We build handling stations that carry grippers and stops back and forth between work positions.
For these we need a toothed-belt driven linear axis, complete with servo motor, as a module that our fitters bolt to a machine base.

1. Volume: about 400 a year. The stroke differs from order to order; the figures below are for the commonest length.
2. Stroke at least 650 mm, overall length at most 1,400 mm.
3. Speed 4.5 m/s. Thrust at the carriage 1,300 N for starting and stopping, up to 5% of the time, and 150 N without rest at full speed.
4. The carriage carries 1,300 N downward at its middle, and 400 N sideways at its top face.
5. It repeats a position within 0.1 mm.
6. Our tools need twelve M6 threads in the carriage's top, each with a 12 mm centring seat 2.5 mm deep: two rows 64 mm apart, at 40, 100 and 140 mm either side of the middle. This face lies at most 95 mm above the base.
7. The base is flat and 1,050 mm long, with two rows of eleven holes for M5 bolts from below, 100 mm apart, the rows 86 mm apart. There is free space beyond and below its ends.
8. At one end there is 320 mm of room to one side of the centre line and 120 mm to the other.
9. A 24 V signal at each end of travel, both on one five-pole M12 plug. The motor runs on our 400 V servo amplifier.
10. If 30 kg of moving mass overruns at 0.6 m/s during setting-up, no metal may strike metal.
11. Greasing from outside, without dismantling. A new belt must come to the old tension without a gauge.
12. Mass at most 20 kg with the motor.
13. Indoors, dry, light dust, inside a machine guard.
14. The maker is an aluminium machining and assembly shop. It has no gear-cutting machine, and no press larger than a hand press.

# The design

**What the thrust asks of the belt**

I size the mechanism for 1,505 N, some 16% above the 1,300 N asked. The slack run must stay taut under that thrust, so the belt is set to 1,500 N. At worst one belt end then sees 1,500 + 1,505 = 3,005 N.

The belt is an AT10, 45 mm wide, on 16-tooth pulleys: 160 mm of travel a turn, 50.9 mm pitch diameter, and 38.3 Nm at 1,505 N. Stiffer belts made for linear drives want 25 teeth or more. That is a 79.6 mm pulley, which would lift the carriage's top from 85 to about 114 mm, over the 95 mm limit. The plain belt stretches more, which leaves the 0.1 mm open.

**Motor across the end, through 4:1**

A motor in line with the travel would add its own 142 mm and the gearbox's 68 mm to a 1,235 mm axis, which breaks the length limit. It therefore stands across the drive end and reaches 280 mm from the centre line. The plug goes on the other side and reaches 103 mm with its socket.

The motor gives 12 Nm at its peak and turns at up to 8,000 rpm. A 5:1 gearbox would allow only 4.27 m/s. At 3:1 the peak is 1,414 N before losses, a thin margin. At 4:1 the axis reaches 5.3 m/s, and 1,505 N needs 9.6 Nm before losses.

**Guide between the two belt runs**

A belt beside the guide would sit about 40 mm off centre and twist the carriage with 1,300 N × 40 mm = 52 Nm. I put the guide between the runs instead. The belt's teeth leave 44 mm of height between them, enough for a size 15 ball rail and its blocks. Two rails would resist tilting better but would need a wider body. One rail with two blocks 112 mm apart sees 400 N × 47.5 mm = 19 Nm of roll, or 9.5 Nm a block.

**One profile for every stroke**

Strokes vary, so the body is an extrusion in 6063-T6, sawn to length. It holds the belt's return passage, screw ports, a slot for the rail's nuts and two top channels. Only the slot, the rail seat with its shoulder, and two hatches are milled, in one set-up. The body weighs about 4.3 kg; in steel it would be over 12 kg and break the mass limit.

Two extruded clamp bars hook over the body's foot and take the M5 bolts from below. The body so needs no holes for the base.

**Ends that square themselves**

Each end housing is milled from 6061 bar. A tongue centres it in the body's milled slot, and four M6 screws hold it. One 56 mm bore goes right through, so the parts on both sides share an axis. The gearbox adapter is 90 mm across and hangs 6.5 mm below the base's surface, which the free space beyond the base allows.

The pulleys are turned from bought toothed bar, since the shop cuts no gears. The bar is the kind without backlash. Their flanges are separate rings, small enough for a hand press.

**No play between gearbox and pulley**

A key would rattle under constant reversal. The steel drive shaft has a 1:10 taper instead, and an M8 screw draws the pulley on without a press. At 30 Nm that screw pulls 18.7 kN, and with friction of 0.1 the taper carries about 110 Nm. A longer screw in the pulley's M10 thread jacks it off again.

One ball bearing carries the pulley's far end, and the gearbox's output carries the near end. I estimate 2,050 N there at full thrust, so the gearbox must be the type with taper roller bearings for 2,400 N. This saves a bearing but narrows the choice of gearbox.

**Locking the belt and finding its tension again**

A clamp that squeezes the belt depends on the fitter's torque. Here each end lies with eleven teeth in a 7075 segment, and both slide into a 7075 pressure piece whose roof and lips keep the teeth in mesh. That is 273 N a tooth at worst.

Two M6 screws draw each lock into the carriage until an adjusting screw meets the plate. The adjusting screw keeps its setting, so a new belt is drawn to the same place.

**A carriage in two layers**

The upper belt run passes between the blocks and the tools. An intermediate plate screws to the blocks and rises around the belt's spare ends; the carriage plate sits on its bridge and has the tool threads. Both are milled from 6061. Grease enters through a nipple in each side and goes down past the belt to one block. The way has only 0.8 mm of wall on each side at its narrowest, so it must be drilled with care.

**Ends of travel**

The solid ends of the intermediate plate meet two polyurethane buffers at each end, which have 10 mm to give. An inductive switch lies at each end of one top channel, in a moulded holder that lifts out through a hatch. The leads run through the drive housing to the M12 plug. PVC strips close the channels.

**Sheet, mouldings and bought parts**

At 800 a year, the two housing covers justify an ABS mould; they have 2.5 mm walls and 0.6° of draft. The carriage cover and plug plate are laser-cut stainless sheet. Rail, blocks, belt, bearings, gear motor, switches, buffers, plug and screws are bought.

**Order of assembly**

1. Slot nuts, rail and blocks go on the body.
2. The housings follow. Their screws pass through the pulley bore, so they are tightened before any bearing cover goes in.
3. Switches and strips are fitted, then the intermediate plate.
4. The return pulley goes in between its covers. Adapter, gear motor and drive pulley follow, then the plug cover.
5. The belt is threaded and locked, the carriage plate fitted and the belt drawn tight.
6. Covers and plug close the axis, and the clamp bars go on last.

**Check against the brief**

- Stroke and length: met, 728 mm between buffers (650 asked) and 1,235 mm overall (1,400 allowed).
- Speed: to be tested. The motor's top speed gives 5.3 m/s, but reaching 4.5 m/s and stopping again within 728 mm takes 4.5² / 0.728 = 28 m/s², which depends on the thrust left at high speed.
- Peak thrust: to be tested. The gear motor's peak of 48 Nm before losses covers the 38.3 Nm for 1,505 N, and the locks see 3,005 N against an estimated 3,600 N. The motor's 6% duty at this thrust is an estimate, and the speed up to which it holds the thrust is open.
- Steady thrust: to be tested; I estimate 200 N at full speed.
- Downward load: not yet shown. The weakest place is the body's floor, 2 mm thick under the nut slot. Taken as simply supported, and loaded only over a block's length, it sees about 140 MPa; 6063-T6 yields at about 170 MPa or more. Each pass repeats that stress, though, and the alloy's fatigue strength is only about 70 MPa either way: the floor must be thicker, unless a sum with the rail's stiffness clears it.
- Sideways load: to be worked out, then tested, for the 2 mm lips that hold the rail's nuts, and for that floor when both loads act together.
- Repeatability: to be tested; the gearbox's backlash, at 0.0074 mm an arcminute, and the belt's stretch must first be worked out.
- Tool pattern and height: met, at 85 mm of 95 mm.
- Base and side room: met; eleven threads in each bar, 280 mm of 320 mm and 103 mm of 120 mm.
- Signals and supply: signals met; supply open until the buyer names the amplifier, which must suit the motor's encoder and current. The switches are normally closed, so their 24 V goes off at the ends of travel, only 11.5 and 8.5 mm before the buffers. Full braking over 8.5 mm takes 12.8 J and the buffers an estimated 8 J, which stops 30 kg from about 1.2 m/s, not from full speed. Normal braking belongs to the controller, and these are not safety switches.
- Overrun: to be tested; it brings 5.4 J against those 8 J, but only if the motor has stopped pushing. At full thrust the motor would add 15 J over the buffers' 10 mm, and metal would strike metal. For setting-up the motor must therefore be limited to 0.95 Nm in the amplifier, and the axis's instructions must prescribe this setting, which the buyer has yet to accept. It holds the thrust to 150 N, which adds only 1.5 J and makes 6.9 J. Rotor, gearbox and pulleys bring more, to be worked out from their inertia; past 8 J the buffers must grow. Before release, the buffers must pass their test with the motor pushing at this limit.
- Greasing: met, by an outside nipple for each block. Belt tension after a change: to be tested, once the effect of the belt's length tolerance is reckoned.
- Mass: to be weighed. 17.5 kg is specified, but volumes and bought parts' weights add up to about 18.5 kg, against 20 kg; the specified figure must be corrected.
- Light dust: to be tested. The belt covers 45 mm of the 52 mm slot and leaves 3.5 mm open on each side; inside, only the bearings and blocks are sealed against dust.
- Shop limits: met, with bought pulley bar and a screw-drawn taper.
- Volume: suits the extrusions and mouldings; not costed.

design.py (build123d, millimetres) builds the pieces and their assembly, and ends with product, the parts list, where each made piece names the folder of its shop programs. Its other words: bodies: what moves as one, the first standing still; joins: how the copies of a body hold; joints: a tree, each at 0 in the pose drawn; stops: copies that meet at the end of a range; couples: gears, screws, belts and cables; cables: drawn only; order: each copy with the way it comes from, and how far; show: about six seconds of the product at work; stands: false if it is held, hung or bolted down; mounted: what a wall, door or bench holds; in_place: wound, tied or threaded where it sits; carries: the load of its use; yearly: how many are made in a year; spec: the ratings, loads, sizes and flows of such a product. Part 1 of 2:

FILE: design.py
"""Toothed-belt linear axis, size 80, with planetary gearbox and servo motor."""

from math import radians, tan

from build123d import *


# Screws and holes, by thread size
CAP_HEAD = {4: (7, 3), 5: (8.5, 4), 6: (10, 5), 8: (13, 6)}  # ISO 4762: head, key
SUNK_HEAD = {3: (6.72, 2), 4: (8.96, 2.5)}  # ISO 10642: head, key
PITCH = {3: 0.5, 4: 0.7, 5: 0.8, 6: 1, 8: 1.25, 10: 1.5, 12: 1}
CLEAR = {3: 3.4, 4: 4.5, 5: 5.5, 6: 6.6}
CBORE = {4: 8, 5: 9.5, 6: 11}
RUN_OUT = 3  # drilled below a blind thread
FIT = 0.03  # play of a spigot or shaft

# Belt and pulleys: AT10, 16 teeth
TOOTH_PITCH, TEETH, BELT_TEETH = 10, 16, 244
BELT_W, BELT_BACK, TOOTH_H, TOOTH_TIP, FLANK = 45, 2, 2.5, 5, 25
TOOTH_ROOT = TOOTH_TIP + 2 * TOOTH_H * tan(radians(FLANK))
TOOTH = [(-TOOTH_ROOT / 2, 0), (-TOOTH_TIP / 2, -TOOTH_H), (TOOTH_TIP / 2, -TOOTH_H), (TOOTH_ROOT / 2, 0)]
FEED = TEETH * TOOTH_PITCH
CENTRES = (BELT_TEETH * TOOTH_PITCH - FEED) / 2
PULLEY_D, PULLEY_W, TIP_R, ROOT_R = 49.07, 46, 1.2, 0.4
FLANGE_D, FLANGE_T, FLANGE_BOSS, FLANGE_L, FLANGE_BORE = 54, 1.5, 35, 2.5, 31
COLLAR_D, COLLAR_L = FLANGE_BORE + 0.05, 3  # The flange is pressed on it, and the bearing lies against it
BEARING_BORE, BEARING_D, BEARING_W = 25, 47, 12  # 6005, sealed; hub k5, seat H7
BEARING_Y = PULLEY_W / 2 + COLLAR_L
HUB_D, HUB_END = BEARING_BORE + 0.01, BEARING_Y + BEARING_W
CONE_D, CONE_TIP, CONE_L, CONE_GRIP = 20, 16, 40, 0.03  # Taper 1:10; an M8 screw draws the drive pulley on, without play
DRAW_CBORE, DRAW_SINK, DRAW_THREAD, WASHER_T = 17, 11, 19, 1.6
SHAFT_FLANGE_T, SHAFT_SPIGOT_L, SHAFT_R = 6, 3, 1.2

# End housings and their covers
WIDTH, HOUSING_L, HOUSING_H = 80, 90, 70
AXIS_X, AXIS_Z = 46, 38.5
BORE_D, SPIGOT_L, RELIEF_D, RELIEF = 56, 14, 42, 1.5
SEAT_L, FREE_SEAT_L = BEARING_W + 0.3, BEARING_W + 1  # The return pulley floats 0.6; the gearbox locates the drive pulley
TONGUE_L, TONGUE_Z, TONGUE_TOP = 3, 30, 55  # It centres and squares a housing in the body's slot
BELT_GAP, TOP_SLOT_L, TOP_SLOT_Z, TOP_SLOT_R = 50, 60, 57.5, 9
WINDOW_H, WINDOW_Z, WINDOW_L = 13, 14.5, 44
HOUSING_GRIP, SIDE_THREAD, SIDE_FREE = 8, 16, 3
COVER_L, COVER_H, COVER_T, COVER_SINK = 92, 60, 10, 6.5
COVER_HOLES = [(x, y) for x in (-31, 31) for y in (-23, 23)]
LID_W, LID_T, LID_R, LID_GAP, LID_HOLE, LID_THREAD, DRAFT = 78, 2.5, 1, 0.5, 5, 9, 0.6
LID_SCREWS = [(-21, -33), (-21, 33), (-85, 0)]
BUFFER_D, BUFFER_L, BUFFER_STUD, BUFFER_THREAD = 15, 20, 8, 10
BUFFERS = [(-13.5, 47.5), (13.5, 47.5)]

# Body and clamp bars; the far bar is like the near one
BODY_L, BODY_H, SLOT_W = CENTRES - 2 * AXIS_X, 65, 52
FOOT_W, FOOT_H, WAIST_W, WAIST_TOP = 66, 14, 59, 25
WALL, WEB, CORNER_R = 5, 3, 0.4
SKIM, SKIM_Z, RAIL_SEAT_W = 0.5, 29.5, 16  # Slot, rail seat and shoulder are milled together
NOTCH, SIGHT_LINE_Z, DATUM_NOTCH_Z = 0.8, 56, 33.5
CHANNEL_Y, CHANNEL_W, CHANNEL_Z = 32.8, 11, 57.5
RIB_GAP, RIB_Z, RIB_TOP = 9.2, 61.5, 63.8
PORT_Y, PORT_Z, PORT_THREAD, PORT_SLIT, VOID_W = 32.5, (31, 49), 15, 2.5, 5
PORTS = [(y, z) for y in (-PORT_Y, PORT_Y) for z in PORT_Z]
NUT_SLOT_W, NUT_SLOT_H, NUT_LIP, NUT_MOUTH = 10.5, 5, 2, 5
BAR_L, BAR_OUT, BAR_H, BAR_STEP, BAR_TOP = 1040, 57, 12, 38, 19
BAR_PLAY, BAR_HEEL, BAR_THREAD, BAR_RUN_OUT = 0.5, 4, 7, 2
BAR_HOLES = [(100 * i, 43, BAR_PLAY) for i in range(-5, 6)]
STRIP_W, STRIP_H, STRIP_T, BARB, PRY_GAP = 10.8, 5.5, 0.7, 0.4, 2

# Size 15 ball guide
RAIL_Z, RAIL_W, RAIL_H, RAIL_L, RAIL_PITCH, RAIL_GRIP = 27, 15, 15, 1020, 60, 9.7
RAIL_HOLES = [(i + 0.5) * RAIL_PITCH - RAIL_L / 2 for i in range(RAIL_L // RAIL_PITCH)]
RACE_Z, RACE_R, DATUM_H = 10.5, 1.6, 2
BLOCK_L, BLOCK_W, BLOCK_UNDER, BLOCK_TOP, BLOCK_X = 68, 34, 4.3, 24, 56
BLOCK_HOLES, BLOCK_THREAD = [(x, y) for x in (-13, 13) for y in (-13, 13)], 6
BLOCK_SCREWS = [(at + x, y) for at in (-BLOCK_X, BLOCK_X) for x, y in BLOCK_HOLES]

# Carriage
CARRIAGE_X, CARRIAGE_L, CARRIAGE_Z, CARRIAGE_TOP = 504, 300, 66, 85
MOUNTS = [(s * x, y) for s in (-1, 1) for x in (40, 100, 140) for y in (-32, 32)]
CENTRING_D, CENTRING_H, MOUNT_THREAD = 12, 2.5, 13
SHEET_W, SHEET_T, SHEET_HOLE, SHEET_THREAD = 46, 2, 4, 8
SHEET_SCREWS = [(x, 0) for x in (-128.5, -22, 22, 128.5)]
DOWEL_X, DOWEL_Z, DOWEL_D, DOWEL_HOLE, DOWEL_L = (-70, 70), 77, 4, 3.98, 12
TARGETS = [(x, CHANNEL_Y) for x in (-130.5, 130.5)]
TARGET_L, TARGET_W, TARGET_R, TARGET_T, TARGET_SINK = 36, 8, 3, 1, 0.8
PLAY = 0.2
MID_L, MID_W, MID_FOOT, MID_Z, MID_TOP = 274, 51.4, 40, RAIL_Z + BLOCK_TOP, 72.5
DECK_W, DECK_Z, LEDGE_END, LEDGE_R = 39, 55.5, 37, 8
BRIDGE_L, BRIDGE_W, BRIDGE_PLAY, POCKET_R, RAIL_PLAY = 72, 55, 0.05, 7, 1
BLOCK_SEAT_L = 2 * (BLOCK_X + POCKET_R) + BLOCK_L
MID_SCREWS, PLATE_GRIP = [(x, y) for x in (-30, -10, 10, 30) for y in (-14.5, 14.5)], 5.5
PASSAGE_W, PASSAGE_MOUTH, PASSAGE_Z = BELT_W + 2 * PLAY, 18, 60

BELT_LAND = AXIS_Z + PULLEY_D / 2
BELT_PLAY = 0.3  # Over the belt's back, so that the thickest belt slides in by hand
LOCK_L, LOCK_W, LOCK_MOUTH, LOCK_SEAT, SEGMENT_Z, LOCK_ROOF, LOCK_BACK = 110, 50, 40, 53, 56, BELT_LAND + BELT_BACK + BELT_PLAY, 69
LOCK_HEAD_L, LOCK_HEAD_W, LOCK_TOP, LOCK_GRIP = 12, SHEET_W - 2 * PLAY, CARRIAGE_TOP - SHEET_T - 0.5, 5.5
LUG_L, LUG_ROOF, LUG_RELIEF, LOCK_LEAD = 20, BELT_LAND + 0.3, 8, 1
LUG_TOP, CHEEK_R, LOCK_STEP = BELT_LAND - TOOTH_H, 2, TONGUE_L + 1
TAKE_UP, CHANNEL_ROOF, NOTCH_R = 4, LOCK_BACK + 0.1, 4.5
LOCK_TEETH = [-(i + 0.5) * TOOTH_PITCH for i in range(LOCK_L // TOOTH_PITCH)]
FIRST_TOOTH = (AXIS_X + CARRIAGE_X + CARRIAGE_L / 2 + LOCK_TEETH[0]) % TOOTH_PITCH
TENSION_Y, TENSION_Z, ADJUSTER_L = (-13, 13), (CARRIAGE_Z + CARRIAGE_TOP) / 2, 12
TENSION_FREE, TENSION_THREAD = 12, 20  # The screws stretch and bend over a free length

# Grease ways, one from each side of the carriage to a block
GREASE_X, NIPPLE_L, NIPPLE_HOLE = 28, 5, 6.5  # Funnel nipple DIN 3405, 4 across like the dowels
WAY_D, WAY_Y, WAY_MOUTH, NECK_D, NECK_Z, NECK_L = 1.5, -(MID_W + PASSAGE_W) / 4, 2, 1.4, 67, 11
CROSS_Z, CROSS_L, STOPPER_L, STOPPER_SINK, STOPPER_THREAD = 55.5, 49.1, 6, 0.5, 8
O_RING, O_RING_SEAT, O_RING_DEPTH = 1.8, 5.8, 1.4  # O-ring 1.8 x 1.8

ADAPTER_D, ADAPTER_T, ADAPTER_GRIP, ADAPTER_THREAD = 90, 30, 10, 10
ADAPTER_HOLES = [(x, y) for x in (-32, 32) for y in (-20.5, 20.5)]
RING_D, RING_T, RING_PCD = 86, 4, 79
PILOT_D, PILOT_L, CARRIER_D, CARRIER_L = 64, 16, 50, 8
OUTPUT_D, OUTPUT_OUT, OUTPUT_BORE, OUTPUT_PCD, OUTPUT_THREAD = 40, 19.5, 20, 31.5, 8
SHAFT_L = WIDTH / 2 + ADAPTER_T - OUTPUT_OUT - BEARING_Y + CONE_L
BARREL_D, BARREL_END, GEARBOX_L = 68, 41, 68
SQUARE, SQUARE_CHAMFER, MOTOR_PCD, MOTOR_THREAD = 70, 3.5, 75, 12
MOTOR_L, MOTOR_FLANGE_T, FLUTE, FLUTE_R, BOX_W, BOX_L = 142, 8, 16, 6, 60, 59
SOCKET_D, SOCKET_H, SOCKET_L, SOCKET_X, SOCKET_AT = 20, 39, 27, 14, 118
RING_SCREWS = PolarLocations(RING_PCD / 2, 8).locations
OUTPUT_SCREWS = PolarLocations(OUTPUT_PCD / 2, 8).locations
MOTOR_SCREWS = PolarLocations(MOTOR_PCD / 2, 4, 45).locations

# Limit switches and their wiring; the plug's pins: 1 +24 V, 2 limit at the drive end, 3 0 V, 4 limit at the return end, 5 free
HOLDER_L, HOLDER_W, HOLDER_TOP_W, HOLDER_LIFT, HOLDER_SCREW_X, HOLDER_OFFSET = 41, 10.6, 8.8, 0.3, 36.5, -0.8
HOLDER_H, HOLDER_END = BODY_H - CHANNEL_Z - HOLDER_LIFT, 1 + HOLDER_L
INSERT_D, INSERT_L, LEAD_TURN = 4, 4, HOLDER_SCREW_X + 1  # Heat-set insert M3
STRIP_L, SWITCH_STRIP_L = BODY_L - PRY_GAP, BODY_L - 2 * (HOLDER_END + PRY_GAP)
HATCH_L, HATCH_R, HATCH_Z = 50, 4.2, RIB_Z - 0.5  # Under the strip the ribs are cut away, so that a holder lifts out
HATCHES = [(x, CHANNEL_Y) for x in (HOLDER_END + HATCH_L / 2, BODY_L - HOLDER_END - HATCH_L / 2)]
SWITCH_L, SWITCH_W, CORE_D, LEAD_WAY = 25, 5, 0.6, 2.6  # It senses upward, 3 from its tip
PLUG_COVER_T, PLUG_AT = 20, (-29, 4)
PLUG_D, PLUG_L, PLUG_TAIL, PLUG_NUT_H, COUPLING_D, COUPLING_AT, COUPLING_L = 12, 20, 9, 6, 14.5, 10, 12  # M12 connector
PLUG_PINS = dict(enumerate(PolarLocations(5 / 2, 4, 45).locations, 1))  # A-coded, IEC 61076-2-101
INLET_AT, INLET_D = (34, 60.5), 9
WIRE_AT, WIRE_TO, WIRE_D, WIRE_SLOT, WIRE_DEPTH = (-40, 22.5), (-34, 6.5), 7, 6, 9
WELL_D, WELL_DEPTH = 24, 14
PLUG_PLATE, PLUG_PLATE_T, PLUG_PLATE_R, PLUG_HOLE = (32, 26), 2, 3, 12.2
PLUG_SCREWS, PLUG_THREAD = [(-12.5, -9.5), (12.5, 9.5)], 8

BELOW, ABOVE = (Align.CENTER, Align.CENTER, Align.MAX), (Align.CENTER, Align.CENTER, Align.MIN)
RISING = (Align.CENTER, Align.MIN)


def tapped(size, depth, run_out=RUN_OUT):
    """A blind thread and its core hole, sunk at the current locations."""
    Cylinder(size / 2, depth, align=BELOW, mode=Mode.SUBTRACT)
    Cylinder((size - PITCH[size]) / 2, depth + run_out, align=BELOW, mode=Mode.SUBTRACT)


def sunk(diameter, depth):
    """A flat-bottomed hole, sunk at the current locations."""
    Cylinder(diameter / 2, depth, align=BELOW, mode=Mode.SUBTRACT)


def drilled(diameter, depth):
    """A hole that ends in the drill's point, sunk at the current locations."""
    sunk(diameter, depth)
    with Locations((0, 0, -depth)):
        Cone(0, diameter / 2, 0.3 * diameter, align=BELOW, mode=Mode.SUBTRACT)


def band(width, low, high, at=0, mode=Mode.ADD):
    """A rectangle in the current sketch, given by its two heights."""
    with Locations((at, low)):
        Rectangle(width, high - low, align=RISING, mode=mode)


def facing_back(x):
    """A face that looks toward -x, with its y upward."""
    return Plane((x, 0, 0), (0, -1, 0), (-1, 0, 0))


def body_section():
    with BuildSketch() as section:
        band(FOOT_W, 0, FOOT_H)
        band(WAIST_W, FOOT_H, WAIST_TOP)
        band(WIDTH, WAIST_TOP, BODY_H)
        band(SLOT_W - 2 * SKIM, RAIL_Z, BODY_H, mode=Mode.SUBTRACT)
        band(RAIL_W, RAIL_Z, RAIL_Z + SKIM)
        # Passage for the returning belt, slot for the rail's nuts and datum shoulder
        band(FOOT_W - 2 * WALL, WALL, FOOT_H - WEB, mode=Mode.SUBTRACT)
        band(WAIST_W - 2 * WALL, WALL, RAIL_Z - WEB, mode=Mode.SUBTRACT)
        band(NUT_SLOT_W + 2 * WEB, RAIL_Z - NUT_SLOT_H - 2 * NUT_LIP, RAIL_Z)
        band(NUT_SLOT_W, RAIL_Z - NUT_SLOT_H - NUT_LIP, RAIL_Z - NUT_LIP, mode=Mode.SUBTRACT)
        band(NUT_MOUTH, RAIL_Z - NUT_LIP, RAIL_Z + SKIM, mode=Mode.SUBTRACT)
        band(WEB, RAIL_Z, RAIL_Z + DATUM_H, SKIM - (RAIL_W + WEB) / 2)
        for side in (-1, 1):
            band(CHANNEL_W, RIB_TOP, BODY_H, side * CHANNEL_Y, Mode.SUBTRACT)
            band(RIB_GAP, RIB_Z, RIB_TOP, side * CHANNEL_Y, Mode.SUBTRACT)
            band(CHANNEL_W, CHANNEL_Z, RIB_Z, side * CHANNEL_Y, Mode.SUBTRACT)
            # A void between the two screw ports, which open into it
            band(VOID_W, PORT_Z[0] + WALL, PORT_Z[1] - WALL, side * PORT_Y, Mode.SUBTRACT)
            band(PORT_SLIT, *PORT_Z, side * PORT_Y, Mode.SUBTRACT)
        with Locations(PORTS):
            Circle((6 - PITCH[6]) / 2, mode=Mode.SUBTRACT)
        with Locations((-WIDTH / 2, SIGHT_LINE_Z), (WIDTH / 2, SIGHT_LINE_Z), (-WIDTH / 2, DATUM_NOTCH_Z)):
            RegularPolygon(NOTCH, 4, mode=Mode.SUBTRACT)
        fillet(section.vertices().filter_by(lambda v: abs(v.X) > RAIL_W / 2 or v.Y < RAIL_Z), CORNER_R)
    return section.sketch


def make_body():
    with BuildPart() as body:
        with BuildSketch(Plane.YZ):
            add(body_section())
            band(SLOT_W, SKIM_Z, BODY_H, mode=Mode.SUBTRACT)
            band(RAIL_SEAT_W, RAIL_Z, SKIM_Z, (RAIL_SEAT_W - RAIL_W) / 2, Mode.SUBTRACT)
        extrude(amount=BODY_L)
        with BuildSketch(Plane.XY.offset(HATCH_Z)), Locations(HATCHES):
            RectangleRounded(HATCH_L, CHANNEL_W, HATCH_R)
        extrude(amount=BODY_H - HATCH_Z, mode=Mode.SUBTRACT)
        for end in (facing_back(0), Plane.YZ.offset(BODY_L)):
            with Locations(end), Locations(PORTS):
                sunk(6, PORT_THREAD)
    return body.part


def clamp_bar_section():
    nose, riser = WAIST_W / 2 + BAR_PLAY, FOOT_W / 2 + BAR_PLAY
    with BuildSketch() as section:
        Polygon((riser, BAR_PLAY), (BAR_OUT - BAR_HEEL, BAR_PLAY), (BAR_OUT - BAR_HEEL, 0), (BAR_OUT, 0), (BAR_OUT, BAR_H), (BAR_STEP, BAR_H),
                (BAR_STEP, BAR_TOP), (nose, BAR_TOP), (nose, FOOT_H), (riser, FOOT_H), align=None)
        fillet(section.vertices().filter_by(lambda v: v.X != BAR_OUT - BAR_HEEL), CORNER_R)
    return section.sketch


def make_clamp_bar():
    with BuildPart() as bar:
        with BuildSketch(Plane.YZ):
            add(clamp_bar_section())
        extrude(amount=BAR_L / 2, both=True)
        # M5 bolts through the base, at 3 Nm, tip the bar about its heel onto the body's foot
        with Locations([Plane(at, z_dir=(0, 0, -1)) for at in BAR_HOLES]):
            tapped(5, BAR_THREAD, BAR_RUN_OUT)
    return bar.part


def clip_strip_section():
    leg, tip = RIB_GAP / 2, BODY_H - STRIP_H
    with BuildSketch() as section:
        band(STRIP_W, RIB_TOP, BODY_H)
        band(RIB_GAP - 2 * STRIP_T, RIB_TOP, BODY_H - STRIP_T, mode=Mode.SUBTRACT)
        # Thin legs with barbs under the channel's ribs, ramped both ways; a blade lifts the strip at its end
        Polygon((leg - STRIP_T, RIB_TOP), (leg - STRIP_T, tip), (leg - 0.2, tip), (leg + BARB, RIB_Z - 0.5),
                (leg + BARB, RIB_Z - BARB / 2), (leg, RIB_Z + BARB / 2), (leg, RIB_TOP), align=None)
        mirror(about=Plane.YZ)
    return section.sketch


def make_clip_strip(length=STRIP_L):
    with BuildPart() as strip:
        with BuildSketch(Plane.YZ):
            add(clip_strip_section())
        extrude(amount=length / 2, both=True)
    return strip.part


def make_switch_strip():
    return make_clip_strip(SWITCH_STRIP_L)


# A housing's two sides, with their origins on the pulley's axis and y upward
NEAR_SIDE = Plane((-AXIS_X, -WIDTH / 2, AXIS_Z), (1, 0, 0), (0, -1, 0))
FAR_SIDE = Plane((-AXIS_X, WIDTH / 2, AXIS_Z), (-1, 0, 0), (0, 1, 0))


def make_housing(drive):
    with BuildPart() as housing:
        Box(HOUSING_L, WIDTH, HOUSING_H, align=(Align.MAX, Align.CENTER, Align.MIN))
        chamfer(housing.edges().filter_by(Axis.Y).group_by(Axis.Z)[-1].sort_by(Axis.X)[0], LID_R)
        with BuildSketch(Plane.YZ):
            band(SLOT_W - FIT, TONGUE_Z, TONGUE_TOP)
        extrude(amount=TONGUE_L)
        with Locations(NEAR_SIDE):
            sunk(BORE_D, WIDTH)
        with BuildSketch(Plane.XY.offset(TOP_SLOT_Z)):
            RectangleRounded(2 * TOP_SLOT_L, BELT_GAP, TOP_SLOT_R)
        extrude(amount=HOUSING_H, mode=Mode.SUBTRACT)
        with BuildSketch(Plane.YZ), Locations((0, WINDOW_Z)):
            SlotOverall(BELT_GAP, WINDOW_H)
        extrude(amount=-WINDOW_L, mode=Mode.SUBTRACT)
        with Locations(facing_back(-HOUSING_L)), Locations(PORTS):
            CounterBoreHole(CLEAR[6] / 2, CBORE[6] / 2, HOUSING_L - HOUSING_GRIP)
        with Locations(Plane.YZ.offset(TONGUE_L)), Locations(BUFFERS):
            tapped(4, BUFFER_THREAD)
        with Locations(Plane.XY.offset(HOUSING_H)), Locations(LID_SCREWS):
            tapped(4, LID_THREAD)
        with Locations(FAR_SIDE), Locations(COVER_HOLES):
            tapped(6, SIDE_THREAD)
        with Locations(NEAR_SIDE), Locations(ADAPTER_HOLES if drive else COVER_HOLES):
            tapped(5 if drive else 6, SIDE_THREAD)
        if drive:  # Way for the switch leads
            with Locations(Plane.YZ * Pos(INLET_AT)):
                sunk(INLET_D, WIRE_DEPTH)
            with Locations(FAR_SIDE * Pos(WIRE_AT)):
                sunk(WIRE_D, WIRE_DEPTH)
        else:  # The threads begin deeper, so that the thin covers' screws stretch and stay tight
            with Locations(NEAR_SIDE, FAR_SIDE), Locations(COVER_HOLES):
                sunk(CLEAR[6], SIDE_FREE)
    return housing.part


def make_drive_housing():
    return make_housing(drive=True)


def make_return_housing():
    return make_housing(drive=False)


def lid_block():
    """The drafted outside of a housing cover, before it is hollowed."""
    with BuildPart() as block:
        with BuildSketch(Plane.XY.offset(HOUSING_H + LID_T)), Locations((-LID_GAP, 0)):
            Rectangle(HOUSING_L + LID_T - LID_GAP, LID_W, align=(Align.MAX, Align.CENTER))
        extrude(amount=LID_GAP - HOUSING_H - LID_T, taper=-DRAFT)
    return block.part


def make_housing_cover():
    lean = HOUSING_H * tan(radians(DRAFT))
    with BuildPart() as cover:
        add(lid_block())
        with BuildSketch(Plane.XZ) as hollow:
            Polygon((-HOUSING_L - lean, 0), (LID_T, 0), (LID_T, HOUSING_H), (-HOUSING_L, HOUSING_H), align=None)
            fillet(hollow.vertices().sort_by_distance((-HOUSING_L, HOUSING_H))[0], LID_R)
        extrude(amount=WIDTH, both=True, mode=Mode.SUBTRACT)
        with Locations(Plane.XY.offset(HOUSING_H + LID_T)), Locations(LID_SCREWS):
            CounterSinkHole(LID_HOLE / 2, SUNK_HEAD[4][0] / 2, LID_T, 90)
    return cover.part

def make_bearing_cover(thickness=COVER_T, seat=SEAT_L):
    with BuildPart() as cover:
        Box(COVER_L, COVER_H, thickness, align=ABOVE)
        Cylinder((BORE_D - FIT) / 2, SPIGOT_L, align=BELOW)
        with Locations(Plane.YX.offset(SPIGOT_L)):
            sunk(BEARING_D, seat)
            sunk(RELIEF_D, seat + RELIEF)
        with Locations(Plane.XY.offset(thickness)), Locations(COVER_HOLES):
            CounterBoreHole(CLEAR[6] / 2, CBORE[6] / 2, COVER_SINK)
    return cover.part


def make_plug_cover():
    with BuildPart() as cover:
        add(make_bearing_cover(PLUG_COVER_T, FREE_SEAT_L))
        # The leads come along a slot in the inner face into a well behind the plug
        with BuildSketch():
            SlotArc(Edge.make_line(WIRE_AT, WIRE_TO), WIRE_SLOT)
        extrude(amount=WIRE_DEPTH, mode=Mode.SUBTRACT)
        with Locations((*PLUG_AT, PLUG_COVER_T)):
            sunk(WELL_D, WELL_DEPTH)
            with Locations(PLUG_SCREWS):
                tapped(3, PLUG_THREAD)
    return cover.part


def make_plug_plate():
    with BuildPart() as plate:
        with BuildSketch():
            RectangleRounded(*PLUG_PLATE, PLUG_PLATE_R)
            Circle(PLUG_HOLE / 2, mode=Mode.SUBTRACT)
            with Locations(PLUG_SCREWS):
                Circle(CLEAR[3] / 2, mode=Mode.SUBTRACT)
        extrude(amount=PLUG_PLATE_T)
    return plate.part


def make_gearbox_adapter():
    with BuildPart() as adapter:
        Cylinder(ADAPTER_D / 2, ADAPTER_T, align=ABOVE)
        chamfer(adapter.edges().filter_by(GeomType.CIRCLE), 0.5)
        Cylinder((BORE_D - FIT) / 2, SPIGOT_L, align=BELOW)
        with Locations((0, 0, ADAPTER_T)):
            Hole(RELIEF_D / 2)
            sunk(PILOT_D, PILOT_L)
            with Locations(RING_SCREWS):
                tapped(4, ADAPTER_THREAD)
            with Locations(ADAPTER_HOLES):
                CounterBoreHole(CLEAR[5] / 2, CBORE[5] / 2, ADAPTER_T - ADAPTER_GRIP)
    return adapter.part


def pulley_section():
    """AT10 pulley bar without backlash: the belt's teeth fill its spaces and seat on their floors."""
    flare = TOOTH_ROOT - TOOTH_TIP / 2
    with BuildSketch() as section:
        Circle(PULLEY_D / 2)
        with PolarLocations(PULLEY_D / 2 - TOOTH_H, TEETH):
            Polygon((0, -TOOTH_TIP / 2), (2 * TOOTH_H, -flare), (2 * TOOTH_H, flare), (0, TOOTH_TIP / 2), align=None, mode=Mode.SUBTRACT)
        fillet(section.vertices().sort_by_distance((0, 0))[:2 * TEETH], ROOT_R)
        fillet(section.vertices().sort_by_distance((0, 0))[-2 * TEETH:], TIP_R)
    return section.sketch


def pulley_blank(front):
    with BuildPart() as pulley:
        with BuildSketch():
            add(pulley_section())
        extrude(amount=PULLEY_W / 2, both=True)
        Cylinder(COLLAR_D / 2, 2 * BEARING_Y)
        with Locations((0, 0, front)):
            Cylinder(HUB_D / 2, front + HUB_END, align=BELOW)
        ends = pulley.edges().group_by(Axis.Z)
        chamfer(ends[0] + ends[-1], 0.5)
    return pulley.part


def make_return_pulley():
    return pulley_blank(HUB_END)


def make_drive_pulley():
    # It runs on the gearbox's output and one bearing at its far end
    with BuildPart() as pulley:
        add(pulley_blank(BEARING_Y))
        with Locations((0, 0, BEARING_Y)):
            Cone(CONE_TIP / 2, CONE_D / 2, CONE_L, align=BELOW, mode=Mode.SUBTRACT)
            sunk(CONE_TIP, CONE_L + RUN_OUT)
        # The draw screw passes through an M10 thread, in which a longer screw jacks the pulley off again
        with Locations(Plane.YX.offset(HUB_END)):
            CounterBoreHole(10 / 2, DRAW_CBORE / 2, DRAW_SINK)
    return pulley.part


def make_pulley_flange():
    with BuildPart() as flange:
        Cylinder(FLANGE_D / 2, FLANGE_T, align=ABOVE)
        Cylinder(FLANGE_BOSS / 2, FLANGE_L, align=ABOVE)
        Hole(FLANGE_BORE / 2)
        chamfer(flange.edges().group_by(Axis.Z)[0], 0.5)
    return flange.part


def make_drive_shaft():
    with BuildPart() as shaft:
        Cylinder(OUTPUT_D / 2, SHAFT_FLANGE_T, align=BELOW)
        Cylinder((CONE_D + CONE_GRIP) / 2, SHAFT_L - CONE_L, align=BELOW)
        fillet(shaft.edges().group_by(Axis.Z)[2].sort_by(SortBy.RADIUS)[0], SHAFT_R)
        with Locations((0, 0, -SHAFT_L)):
            Cone((CONE_TIP + CONE_GRIP) / 2, (CONE_D + CONE_GRIP) / 2, CONE_L, align=ABOVE)
        Cylinder((OUTPUT_BORE - FIT) / 2, SHAFT_SPIGOT_L, align=ABOVE)
        ends = shaft.edges().group_by(Axis.Z)
        chamfer(ends[0] + ends[-1], 0.5)
        with Locations(OUTPUT_SCREWS):
            Hole(CLEAR[5] / 2)
        with Locations(Plane.YX.offset(SHAFT_L)):
            tapped(8, DRAW_THREAD)
    return shaft.part


def make_intermediate_plate():
    with BuildPart() as plate:
        with BuildSketch(Plane.YZ):
            band(MID_W, MID_FOOT, DECK_Z)
            band(RAIL_W + 2 * RAIL_PLAY, MID_FOOT, RAIL_Z + RAIL_H + RAIL_PLAY, mode=Mode.SUBTRACT)
        extrude(amount=MID_L / 2, both=True)
        # The blocks lie against the wall on the datum side; the solid ends meet the buffers
        with BuildSketch(Plane.XY.offset(MID_Z)), Locations((0, PLAY)):
            RectangleRounded(BLOCK_SEAT_L, BLOCK_W + 2 * PLAY, POCKET_R)
        extrude(amount=MID_FOOT - MID_Z, mode=Mode.SUBTRACT)
        # Ledges on which the locks slide
        with BuildSketch(Plane.XY.offset(LOCK_SEAT)), GridLocations(MID_L, DECK_W + 2 * LEDGE_R, 2, 2):
            SlotOverall(MID_L - 2 * LEDGE_END, 2 * LEDGE_R)
        extrude(amount=DECK_Z - LOCK_SEAT, mode=Mode.SUBTRACT)
        with BuildSketch(Plane.YZ):
            band(MID_W, DECK_Z, CARRIAGE_Z)
            band(BRIDGE_W, CARRIAGE_Z, MID_TOP)
            # The belt's spare ends lie in this passage
            band(PASSAGE_W, PASSAGE_Z, CARRIAGE_Z, mode=Mode.SUBTRACT)
            band(PASSAGE_MOUTH, PASSAGE_Z, MID_TOP, mode=Mode.SUBTRACT)
        extrude(amount=BRIDGE_L / 2, both=True)
        with Locations(Plane.XY.offset(DECK_Z)), Locations(BLOCK_SCREWS):
            CounterSinkHole(CLEAR[4] / 2, SUNK_HEAD[4][0] / 2, DECK_Z - MID_Z, 90)
        with Locations(Plane.XY.offset(MID_TOP)), Locations(MID_SCREWS):
            sunk(4, MID_TOP - CARRIAGE_Z)
        # The grease goes down beside the belt, across beneath it, and down into the block
        with PolarLocations(0, 2):
            with Locations((GREASE_X, WAY_Y, MID_TOP)):
                drilled(WAY_MOUTH, MID_TOP - NECK_Z)
                drilled(NECK_D, MID_TOP - NECK_Z + NECK_L)
            with Locations(Plane((GREASE_X, MID_W / 2, CROSS_Z), z_dir=(0, 1, 0))):
                drilled(6 - PITCH[6], CROSS_L)
                sunk(6, STOPPER_THREAD)
            with Locations((GREASE_X, 0, CROSS_Z)):
                sunk(WAY_D, CROSS_Z - MID_Z)
    return plate.part


def make_carriage_plate():
    floor, notch = CARRIAGE_TOP - SHEET_T, LOCK_HEAD_L + TAKE_UP
    with BuildPart() as plate:
        with BuildSketch(Plane.YZ):
            band(WIDTH, CARRIAGE_Z, CARRIAGE_TOP)
            band(SHEET_W, floor, CARRIAGE_TOP, mode=Mode.SUBTRACT)
            band(LOCK_W + 2 * PLAY, CARRIAGE_Z, CHANNEL_ROOF, mode=Mode.SUBTRACT)
        extrude(amount=CARRIAGE_L / 2, both=True)
        with BuildSketch(Plane.XY.offset(MID_TOP)):
            RectangleRounded(BRIDGE_L + 2 * POCKET_R, BRIDGE_W + BRIDGE_PLAY, POCKET_R)
        extrude(amount=CARRIAGE_Z - MID_TOP, mode=Mode.SUBTRACT)
        with BuildSketch(), Locations((-CARRIAGE_L / 2, 0), (CARRIAGE_L / 2, 0)):
            RectangleRounded(2 * notch, SHEET_W, NOTCH_R)
        extrude(amount=CARRIAGE_TOP, mode=Mode.SUBTRACT)
        with Locations(Plane.XY.offset(CARRIAGE_TOP)), Locations(MOUNTS):
            tapped(6, MOUNT_THREAD)
            sunk(CENTRING_D, CENTRING_H)
        with Locations(Plane.XY.offset(floor)):
            with Locations(MID_SCREWS):
                CounterBoreHole(CLEAR[4] / 2, CBORE[4] / 2, floor - MID_TOP - PLATE_GRIP)
            with Locations(SHEET_SCREWS):
                tapped(3, SHEET_THREAD)
        with BuildSketch(Plane.XY.offset(CARRIAGE_Z)), Locations(TARGETS):
            RectangleRounded(TARGET_L + 2 * PLAY, TARGET_W + 2 * PLAY, TARGET_R + PLAY)
        extrude(amount=TARGET_SINK, mode=Mode.SUBTRACT)
        with Locations([Plane((s * (CARRIAGE_L / 2 - notch), y, TENSION_Z), z_dir=(s, 0, 0)) for s in (-1, 1) for y in TENSION_Y]):
            tapped(6, TENSION_FREE + TENSION_THREAD)
            sunk(CLEAR[6], TENSION_FREE)
        # Two flush dowels mark the side on which rail and blocks lie against their shoulders
        with Locations([Plane((x, -WIDTH / 2, DOWEL_Z), z_dir=(0, -1, 0)) for x in DOWEL_X]):
            sunk(DOWEL_HOLE, DOWEL_L + 1)
        with PolarLocations(0, 2):
            with Locations(Plane((GREASE_X, -WIDTH / 2, DOWEL_Z), z_dir=(0, -1, 0))):
                drilled(DOWEL_HOLE, NIPPLE_HOLE)
                sunk(WAY_D, WIDTH / 2 + WAY_Y + WAY_D)
            with Locations(Plane((GREASE_X, WAY_Y, MID_TOP), z_dir=(0, 0, -1))):
                sunk(O_RING_SEAT, O_RING_DEPTH)
                sunk(WAY_D, DOWEL_Z - MID_TOP)
    return plate.part


def make_switch_target():
    # It opens its switch about 10 mm before the buffers, and keeps it open through any overrun
    with BuildPart() as target:
        with BuildSketch():
            RectangleRounded(TARGET_L, TARGET_W, TARGET_R)
        extrude(amount=TARGET_T)
    return target.part


def make_carriage_cover():
    with BuildPart() as cover:
        Box(CARRIAGE_L, SHEET_W - PLAY, SHEET_T, align=ABOVE)
        with Locations(Plane.XY.offset(SHEET_T)), Locations(SHEET_SCREWS):
            CounterSinkHole(SHEET_HOLE / 2, SUNK_HEAD[3][0] / 2, SHEET_T, 90)
    return cover.part


def make_pressure_piece():
    with BuildPart() as piece:
        with BuildSketch(Plane.YZ):
            band(LOCK_W, LOCK_SEAT, LOCK_BACK)
            # Segment and belt push in between roof and lips, which keep the teeth in mesh
            band(PASSAGE_W, SEGMENT_Z, LOCK_ROOF, mode=Mode.SUBTRACT)
            band(LOCK_MOUTH, LOCK_SEAT, SEGMENT_Z, mode=Mode.SUBTRACT)
        extrude(amount=-LOCK_L)
        # The head's inner corners follow the carriage's notch, so that it can be drawn right in
        with BuildSketch(Plane.XY.offset(LOCK_BACK)) as head:
            Rectangle(LOCK_HEAD_L, LOCK_HEAD_W, align=(Align.MAX, Align.CENTER))
            fillet(head.vertices().group_by(Axis.X)[0], NOTCH_R)
        extrude(amount=LOCK_TOP - LOCK_BACK)
        # The belt holds the segment's lugs against the inner ends of both cheeks
        with BuildSketch(Plane.XZ) as room:
            band(LUG_L, LOCK_SEAT, LUG_ROOF, LUG_L / 2 - LOCK_L)
            fillet(room.vertices().group_by(Axis.Y)[-1].sort_by(Axis.X)[-1], CHEEK_R)
            # The lips end short, so that the lock passes over a housing's tongue as the buffers give
            band(LOCK_STEP, LOCK_SEAT, SEGMENT_Z, -LOCK_STEP / 2)
        extrude(amount=LOCK_W, both=True, mode=Mode.SUBTRACT)
        # Lead-ins on lips and back, for pushing the lock into the carriage
        across = piece.edges().filter_by(Axis.Y)
        chamfer([*across.group_by(Axis.Z)[0].group_by(Axis.X)[0], across.group_by(Axis.X)[0].sort_by(Axis.Z)[-1]], LOCK_LEAD)
        with Locations([Plane.YZ * Pos(y, TENSION_Z) for y in TENSION_Y]):
            CounterBoreHole(CLEAR[6] / 2, CBORE[6] / 2, LOCK_HEAD_L - LOCK_GRIP, LOCK_HEAD_L)
        with Locations(Plane.YZ * Pos(0, TENSION_Z)):
            sunk(6, LOCK_HEAD_L)
    return piece.part


def make_clamp_segment():
    with BuildPart() as segment:
        with BuildSketch(Plane.XY.offset(SEGMENT_Z)), Locations((-LOCK_L, 0)):
            Rectangle(LOCK_L, BELT_W, align=(Align.MIN, Align.CENTER))
            Rectangle(LUG_L, LOCK_W, align=(Align.MIN, Align.CENTER))
            with Locations([(LUG_L + LUG_RELIEF / 2, side * BELT_W / 2) for side in (-1, 1)]):
                Circle(LUG_RELIEF / 2, mode=Mode.SUBTRACT)
        extrude(amount=BELT_LAND - SEGMENT_Z)
        with BuildSketch(Plane.XZ), Locations([(x, BELT_LAND) for x in LOCK_TEETH]):
            Polygon(*TOOTH, align=None)
        extrude(amount=LOCK_W, both=True, mode=Mode.SUBTRACT)
        # The lugs have no teeth, and bear below the radius at the cheeks' roots
        with BuildSketch(Plane.YZ):
            band(LOCK_W, LUG_TOP, BELT_LAND)
            band(BELT_W, LUG_TOP, BELT_LAND, mode=Mode.SUBTRACT)
        extrude(amount=-LOCK_L, mode=Mode.SUBTRACT)
    return segment.part


def holder_hollows():
    side = HOLDER_W / 2 - LEAD_WAY
    with BuildPart() as hollows:
        # The other switch's lead passes in this rebate, and turns in between the strip's legs
        with BuildSketch():
            Polygon((-2, side), (LEAD_TURN, side), (HOLDER_L + 2, side - 2), (HOLDER_L + 2, HOLDER_W), (-2, HOLDER_W), align=None)
        extrude(amount=LEAD_WAY - HOLDER_LIFT, taper=DRAFT)
        # Cored out between switch and screw
        with BuildSketch(), Locations((HOLDER_SCREW_X - 7, HOLDER_OFFSET)):
            RectangleRounded(5.5, 4, 1)
        extrude(amount=HOLDER_H - 2, taper=DRAFT)
        # The insert is melted in from below, so that the set screw pushes it into its seat
        with Locations((HOLDER_SCREW_X, HOLDER_OFFSET)):
            Cylinder(INSERT_D / 2, INSERT_L + 1, align=ABOVE)
            Cylinder(CLEAR[3] / 2, HOLDER_H, align=ABOVE)
    return hollows.part


def make_switch_holder():
    shoulder = RIB_Z - CHANNEL_Z - HOLDER_LIFT
    with BuildPart() as holder:
        with BuildSketch(), Locations((HOLDER_L / 2, 0)):
            Rectangle(HOLDER_L, HOLDER_W)
        extrude(amount=shoulder, taper=DRAFT)
        with BuildSketch(Plane.XY.offset(shoulder)), Locations((HOLDER_L / 2, 0)):
            Rectangle(HOLDER_L - 0.1, HOLDER_TOP_W)
        extrude(amount=HOLDER_H - shoulder, taper=DRAFT)
        with BuildSketch(Plane.XY.offset(HOLDER_H)), Locations((0, HOLDER_OFFSET)):
            Rectangle(2 * (SWITCH_L + PLAY), SWITCH_W + PLAY)
        extrude(amount=-SWITCH_W, taper=DRAFT, mode=Mode.SUBTRACT)
        add(holder_hollows(), mode=Mode.SUBTRACT)
    return holder.part


# Bought parts


def hexagon(across, height):
    with BuildPart() as prism:
        with BuildSketch():
            RegularPolygon(across / 2, 6, major_radius=False)
        extrude(amount=height)
    return prism.part


def make_cap_screw(size, length):
    head, key = CAP_HEAD[size]
    with BuildPart() as screw:
        Cylinder(head / 2, size, align=ABOVE)
        chamfer(screw.edges().sort_by(Axis.Z)[-1], size / 10)
        Cylinder(size / 2, length, align=BELOW)
        add(Pos(0, 0, size * 0.45) * hexagon(key, size), mode=Mode.SUBTRACT)
    return screw.part


def make_sunk_screw(size, length):
    head, key = SUNK_HEAD[size]
    with BuildPart() as screw:
        Cone(size / 2, head / 2, (head - size) / 2, align=BELOW)
        Cylinder(size / 2, length, align=BELOW)
        add(hexagon(key, -size * 0.44), mode=Mode.SUBTRACT)
    return screw.part


def make_set_screw(size, length):
    with BuildPart() as screw:
        Cylinder(size / 2, length, align=BELOW)
        add(hexagon(size / 2, -size * 0.6), mode=Mode.SUBTRACT)
    return screw.part


def make_button_screw():
    with BuildPart() as screw:
        Cylinder(5.7 / 2, 1.65, align=ABOVE)
        fillet(screw.edges().sort_by(Axis.Z)[-1], 1.4)
        Cylinder(3 / 2, 8, align=BELOW)
        add(Pos(0, 0, 0.6) * hexagon(2, 2), mode=Mode.SUBTRACT)
    return screw.part


def make_ring(bore, outside, width):
    with BuildPart() as ring:
        Cylinder(outside / 2, width, align=ABOVE)
        Hole(bore / 2)
    return ring.part


def make_insert():
    with BuildPart() as insert:
        Cylinder(INSERT_D / 2, INSERT_L, align=BELOW)
        Hole(3 / 2)
    return insert.part


def make_dowel():
    with BuildPart() as dowel:
        Cylinder(DOWEL_D / 2, DOWEL_L, align=ABOVE)
        chamfer(dowel.edges().filter_by(GeomType.CIRCLE), 0.4)
    return dowel.part


def make_grease_nipple():
    with BuildPart() as nipple:
        Cylinder(DOWEL_D / 2, NIPPLE_L, align=BELOW)
        CounterSinkHole(NECK_D / 2, DOWEL_D / 2 - 0.3, counter_sink_angle=120)  # Its ball and spring are left out
    return nipple.part


def make_o_ring():
    with BuildPart() as ring:
        Torus(O_RING, O_RING / 2)
    return ring.part


def make_slot_nut():
    with BuildPart() as nut:
        Box(16, 10, 4, align=BELOW)
        Hole(4 / 2)
    return nut.part


def rail_section(play=0):
    with BuildSketch() as section:
        band(RAIL_W + 2 * play, 0, RAIL_H + play)
        chamfer(section.vertices().group_by(Axis.Y)[0], 0.5)
        with Locations((-RAIL_W / 2, RACE_Z), (RAIL_W / 2, RACE_Z)):
            Circle(RACE_R - play, mode=Mode.SUBTRACT)
    return section.sketch


def make_rail():
    with BuildPart() as rail:
        with BuildSketch(Plane.YZ):
            add(rail_section())
        extrude(amount=RAIL_L / 2, both=True)
        with Locations([(x, 0, RAIL_H) for x in RAIL_HOLES]):
            CounterBoreHole(CLEAR[4] / 2, 7.5 / 2, RAIL_H - RAIL_GRIP)
    return rail.part


def make_guide_block():
    with BuildPart() as block:
        with BuildSketch(Plane.YZ):
            band(BLOCK_W, BLOCK_UNDER, BLOCK_TOP)
            add(rail_section(FIT), mode=Mode.SUBTRACT)
        extrude(amount=BLOCK_L / 2, both=True)
        with Locations((0, 0, BLOCK_TOP)), Locations(BLOCK_HOLES):
            sunk(4, BLOCK_THREAD)
        with Locations((GREASE_X - BLOCK_X, 0, BLOCK_TOP)):  # The top port in its inner end cap
            sunk(O_RING_SEAT, O_RING_DEPTH)
            sunk(WAY_D, BLOCK_THREAD)
    return block.part


def on_belt(distance):
    """The place of a tooth, so far along the belt from the top of the drive pulley."""
    lap, distance = divmod(distance, CENTRES + FEED / 2)
    run, wrap = min(distance, CENTRES), max(distance - CENTRES, 0)
    return Rot(0, 0, 180 * lap) * Pos(run - CENTRES / 2, 0) * Rot(0, 0, -360 * wrap / FEED) * Pos(0, PULLEY_D / 2)

def make_belt():
    # Its two ends meet inside the intermediate plate and are drawn joined
    with BuildPart() as belt:
        with BuildSketch(Plane.XZ.offset(-BELT_W / 2)):
            SlotCenterToCenter(CENTRES, PULLEY_D + 2 * BELT_BACK)
            teeth = [(on_belt(FIRST_TOOTH + i * TOOTH_PITCH) * Pos(corner)).position for i in range(BELT_TEETH) for corner in TOOTH]
            Polygon(*reversed(teeth), align=None, mode=Mode.SUBTRACT)
        extrude(amount=BELT_W, clean=False)
    return belt.part


def make_buffer():
    with BuildPart() as buffer:
        Cylinder(BUFFER_D / 2, BUFFER_L, align=ABOVE)
        Cylinder(4 / 2, BUFFER_STUD, align=BELOW)
    return buffer.part


def square_flange():
    with BuildSketch() as square:
        Rectangle(SQUARE, SQUARE)
        chamfer(square.vertices(), SQUARE_CHAMFER)
    return square.sketch


def make_gearbox():
    with BuildPart() as gearbox:
        Cylinder((PILOT_D - FIT) / 2, PILOT_L - 2, align=BELOW)
        sunk(OUTPUT_D + 2 * FIT, PILOT_L)
        sunk(CARRIER_D + 2 * FIT, CARRIER_L + FIT)
        Cylinder(RING_D / 2, RING_T, align=ABOVE)
        with Locations(RING_SCREWS):
            Hole(CLEAR[4] / 2)
        Cylinder(BARREL_D / 2, BARREL_END, align=ABOVE)
        with BuildSketch(Plane.XY.offset(BARREL_END)):
            add(square_flange())
        extrude(amount=GEARBOX_L - BARREL_END)
        with Locations((0, 0, GEARBOX_L)), Locations(MOTOR_SCREWS):
            sunk(5, MOTOR_THREAD)
    return gearbox.part


def make_gearbox_output():
    with BuildPart() as output:
        Cylinder(OUTPUT_D / 2, OUTPUT_OUT, align=BELOW)
        Cylinder(CARRIER_D / 2, CARRIER_L, align=BELOW)  # The planet carrier
        with Locations(Plane.YX.offset(OUTPUT_OUT)):
            sunk(OUTPUT_BORE, SHAFT_SPIGOT_L + 1)
            with Locations(OUTPUT_SCREWS):
                sunk(5, OUTPUT_THREAD)
    return output.part


def make_motor():
    # Its pilot and shaft, inside the gearbox, are left out
    with BuildPart() as motor:
        with BuildSketch() as case:
            Rectangle(SQUARE, SQUARE - 2 * FLUTE)
            Rectangle(SQUARE - 2 * FLUTE, SQUARE)
            fillet(case.vertices().sort_by_distance((0, 0))[:4], FLUTE_R)
        extrude(amount=MOTOR_L)
        with BuildSketch():
            add(square_flange())
            with Locations(MOTOR_SCREWS):
                Circle(CLEAR[5] / 2, mode=Mode.SUBTRACT)
        extrude(amount=MOTOR_FLANGE_T)
        with Locations((0, 0, MOTOR_L)):
            Box(BOX_W, SQUARE / 2, BOX_L, align=(Align.CENTER, Align.MIN, Align.MAX))
        # Angled sockets for power and encoder
        with Locations([(x, SQUARE / 2, SOCKET_AT) for x in (-SOCKET_X, SOCKET_X)]):
            Cylinder(SOCKET_D / 2, SOCKET_H, rotation=(-90, 0, 0), align=ABOVE)
            with Locations((0, SOCKET_H - SOCKET_D / 2 - 0.5)):
                Cylinder(SOCKET_D / 2 - 0.25, SOCKET_L, align=BELOW)
                with Locations(Plane.YX.offset(SOCKET_L)):
                    sunk(SOCKET_D - 4, 8)
    return motor.part


def make_switch():
    with BuildPart() as switch:
        Box(SWITCH_L, SWITCH_W, SWITCH_W, align=(Align.MIN, Align.CENTER, Align.MAX))
    return switch.part


def make_panel_plug():
    with BuildPart() as plug:
        add(hexagon(15, 4))
        Cylinder(PLUG_D / 2, PLUG_L, align=ABOVE)
        Cylinder(PLUG_D / 2, PLUG_TAIL, align=BELOW)
    return plug.part


def make_plug_nut():
    with BuildPart() as nut:
        add(hexagon(18, PLUG_NUT_H))
        Hole(PLUG_D / 2)
    return nut.part


def make_cable_socket():
    with BuildPart() as socket:
        Cylinder(COUPLING_D / 2, 19, align=ABOVE)
        fillet(socket.edges().sort_by(Axis.Z)[-1], 2)
        with Locations(Plane.YZ * Pos(0, 11)):
            Cone(13 / 2, 10.5 / 2, 26, align=ABOVE)
            Cylinder(5.5 / 2, 52, align=ABOVE)
    return socket.part


# Places
LIFT = Pos(0, 0, ADAPTER_D / 2 - AXIS_Z)  # The adapter hangs below the base
RETURN_END = Pos(BODY_L, 0, 0) * Rot(0, 0, 180)
ENDS = (Pos(), RETURN_END)
NEAR, FAR = NEAR_SIDE.location, FAR_SIDE.location
SIDES = [end * side for end in ENDS for side in (NEAR, FAR)]
DRIVE_TURN = Rot(0, 0, 90 - 360 * FIRST_TOOTH / FEED)
RETURN_TURN = Rot(0, 0, 90 + 360 * (FIRST_TOOTH - CENTRES) / FEED)
MIDDLE, AT_BEARING = Pos(0, 0, -WIDTH / 2), Pos(0, 0, BEARING_Y - WIDTH / 2)
DRIVE_PULLEY = NEAR * MIDDLE * DRIVE_TURN
GEARBOX = NEAR * Pos(0, 0, ADAPTER_T)
OUTPUT = GEARBOX * DRIVE_TURN * Pos(0, 0, -OUTPUT_OUT)
MOTOR = GEARBOX * Pos(0, 0, GEARBOX_L)
PLUG = FAR * Pos(*PLUG_AT, PLUG_COVER_T + PLUG_PLATE_T)
CARRIAGE = Pos(CARRIAGE_X, 0, 0)
HALVES = [CARRIAGE * Rot(0, 0, turn) for turn in (180, 0)]
LOCKS = [half * Pos(CARRIAGE_L / 2, 0, 0) for half in HALVES]
HOLDERS = [Pos(x, CHANNEL_Y, CHANNEL_Z + HOLDER_LIFT) for x in (HOLDER_END - HOLDER_L, BODY_L - HOLDER_END)]
FACING_X, FLIP = Plane.YZ.location, Rot(180, 0, 0)
AT_BUFFERS = TONGUE_L + BUFFER_L + MID_L / 2
STROKE = [AT_BUFFERS - CARRIAGE_X, BODY_L - AT_BUFFERS - CARRIAGE_X]

if __name__ == "__main__":
    bar, lid, cover, flange = make_clamp_bar(), make_housing_cover(), make_bearing_cover(), make_pulley_flange()
    lock, segment, holder, switch = make_pressure_piece(), make_clamp_segment(), make_switch_holder(), make_switch()
    block, slot_nut, buffer, dowel, target = make_guide_block(), make_slot_nut(), make_buffer(), make_dowel(), make_switch_target()
    inner, outer = make_ring(BEARING_BORE, 32, BEARING_W), make_ring(32.4, BEARING_D, BEARING_W)
    cap = {size: make_cap_screw(*size) for size in [(4, 12), (4, 16), (5, 12), (5, 16), (5, 20), (6, 16), (6, 20), (6, 25), (6, 35), (8, 30)]}
    sunk_m3, sunk_m4, button = make_sunk_screw(3, 8), make_sunk_screw(4, 10), make_button_screw()
    set_m3, set_m6, insert = make_set_screw(3, 6), make_set_screw(6, ADJUSTER_L), make_insert()
    nipple, o_ring, stopper = make_grease_nipple(), make_o_ring(), make_set_screw(6, STOPPER_L)
    assembly = Compound(children=[
        make_body(),  # Body-1
        *[Pos(BODY_L / 2, 0, 0) * Rot(0, 0, turn) * bar for turn in (180, 0)],  # Clamp bar
        Pos(BODY_L / 2, -CHANNEL_Y, 0) * make_clip_strip(),  # Clip strip-1
        Pos(BODY_L / 2, CHANNEL_Y, 0) * make_switch_strip(),  # Switch strip-1
        Pos(BODY_L / 2, 0, RAIL_Z) * make_rail(),  # Rail-1
        *[Pos(BODY_L / 2 + x, 0, RAIL_Z - NUT_LIP) * slot_nut for x in RAIL_HOLES],  # Slot nut
        *[Pos(BODY_L / 2 + x, 0, RAIL_Z + RAIL_GRIP) * cap[4, 16] for x in RAIL_HOLES],  # Rail screw
        make_drive_housing(),  # Drive housing-1
        RETURN_END * make_return_housing(),  # Return housing-1
        *[end * Pos(-HOUSING_GRIP, y, z) * FACING_X * FLIP * cap[6, 20] for end in ENDS for y, z in PORTS],  # Housing screw
        *[end * FACING_X * Pos(*at, TONGUE_L) * buffer for end in ENDS for at in BUFFERS],  # Buffer
        *[end * lid for end in ENDS],  # Housing cover
        *[end * Pos(*at, HOUSING_H + LID_T) * sunk_m4 for end in ENDS for at in LID_SCREWS],  # Housing cover screw
        DRIVE_PULLEY * make_drive_pulley(),  # Drive pulley-1
        DRIVE_PULLEY * FLIP * Pos(0, 0, HUB_END - DRAW_SINK) * make_ring(8.4, 16, WASHER_T),  # Draw washer-1
        DRIVE_PULLEY * FLIP * Pos(0, 0, HUB_END - DRAW_SINK + WASHER_T) * cap[8, 30],  # Draw screw-1
        RETURN_END * NEAR * MIDDLE * RETURN_TURN * make_return_pulley(),  # Return pulley-1
        *[side * AT_BEARING * Pos(0, 0, -COLLAR_L) * flange for side in SIDES],  # Pulley flange
        *[side * AT_BEARING * inner for side in SIDES[1:]],  # Inner ring
        *[side * AT_BEARING * outer for side in SIDES[1:]],  # Outer ring
        *[side * cover for side in SIDES[2:]],  # Bearing cover
        FAR * make_plug_cover(),  # Plug cover-1
        *[side * Pos(*at, COVER_T - COVER_SINK) * cap[6, 16] for side in SIDES[2:] for at in COVER_HOLES],  # Bearing cover screw
        *[FAR * Pos(*at, PLUG_COVER_T - COVER_SINK) * cap[6, 25] for at in COVER_HOLES],  # Plug cover screw
        Pos(BODY_L / 2, 0, AXIS_Z) * make_belt(),  # Belt-1
        NEAR * make_gearbox_adapter(),  # Gearbox adapter-1
        *[NEAR * Pos(*at, ADAPTER_GRIP) * cap[5, 20] for at in ADAPTER_HOLES],  # Adapter screw
        GEARBOX * make_gearbox(),  # Gearbox-1
        GEARBOX * DRIVE_TURN * make_gearbox_output(),  # Gearbox output-1
        *[GEARBOX * at * Pos(0, 0, RING_T) * cap[4, 12] for at in RING_SCREWS],  # Gearbox screw
        OUTPUT * make_drive_shaft(),  # Drive shaft-1
        *[OUTPUT * at * Pos(0, 0, -SHAFT_FLANGE_T) * FLIP * cap[5, 12] for at in OUTPUT_SCREWS],  # Shaft screw
        MOTOR * make_motor(),  # Motor-1
        *[MOTOR * at * Pos(0, 0, MOTOR_FLANGE_T) * cap[5, 16] for at in MOTOR_SCREWS],  # Motor screw
        *[half * Pos(BLOCK_X, 0, RAIL_Z) * block for half in HALVES],  # Guide block
        CARRIAGE * make_intermediate_plate(),  # Intermediate plate-1
        *[CARRIAGE * Pos(*at, DECK_Z) * sunk_m4 for at in BLOCK_SCREWS],  # Block screw
        CARRIAGE * make_carriage_plate(),  # Carriage plate-1
        *[CARRIAGE * Pos(*at, MID_TOP + PLATE_GRIP) * cap[4, 12] for at in MID_SCREWS],  # Plate screw
        *[CARRIAGE * Pos(x, -WIDTH / 2, DOWEL_Z) * Rot(-90, 0, 0) * dowel for x in DOWEL_X],  # Datum dowel
        *[half * Pos(GREASE_X, -WIDTH / 2, DOWEL_Z) * Rot(90, 0, 0) * nipple for half in HALVES],  # Grease nipple
        *[half * Pos(GREASE_X, MID_W / 2 - STOPPER_SINK, CROSS_Z) * Rot(-90, 0, 0) * stopper for half in HALVES],  # Grease stopper
        *[half * Pos(GREASE_X, y, z) * o_ring for y, z in ((0, MID_Z - O_RING_DEPTH / 2), (WAY_Y, MID_TOP + O_RING_DEPTH / 2)) for half in HALVES],  # O-ring
        *[CARRIAGE * Pos(*at, CARRIAGE_Z + TARGET_SINK - TARGET_T) * target for at in TARGETS],  # Switch target
        *[at * lock for at in LOCKS],  # Pressure piece
        *[at * segment for at in LOCKS],  # Clamp segment
        *[at * Pos(LOCK_GRIP - LOCK_HEAD_L, y, TENSION_Z) * FACING_X * cap[6, 35] for at in LOCKS for y in TENSION_Y],  # Tension screw
        *[at * Pos(ADJUSTER_L - LOCK_HEAD_L - TAKE_UP, 0, TENSION_Z) * FACING_X * set_m6 for at in LOCKS],  # Adjusting screw
        CARRIAGE * Pos(0, 0, CARRIAGE_TOP - SHEET_T) * make_carriage_cover(),  # Carriage cover-1
        *[CARRIAGE * Pos(*at, CARRIAGE_TOP) * sunk_m3 for at in SHEET_SCREWS],  # Carriage cover screw
        *[at * holder for at in HOLDERS],  # Switch holder
        *[at * Pos(0, HOLDER_OFFSET, HOLDER_H) * switch for at in HOLDERS],  # Limit switch
        *[at * Pos(HOLDER_SCREW_X, HOLDER_OFFSET) * FLIP * insert for at in HOLDERS],  # Holder insert
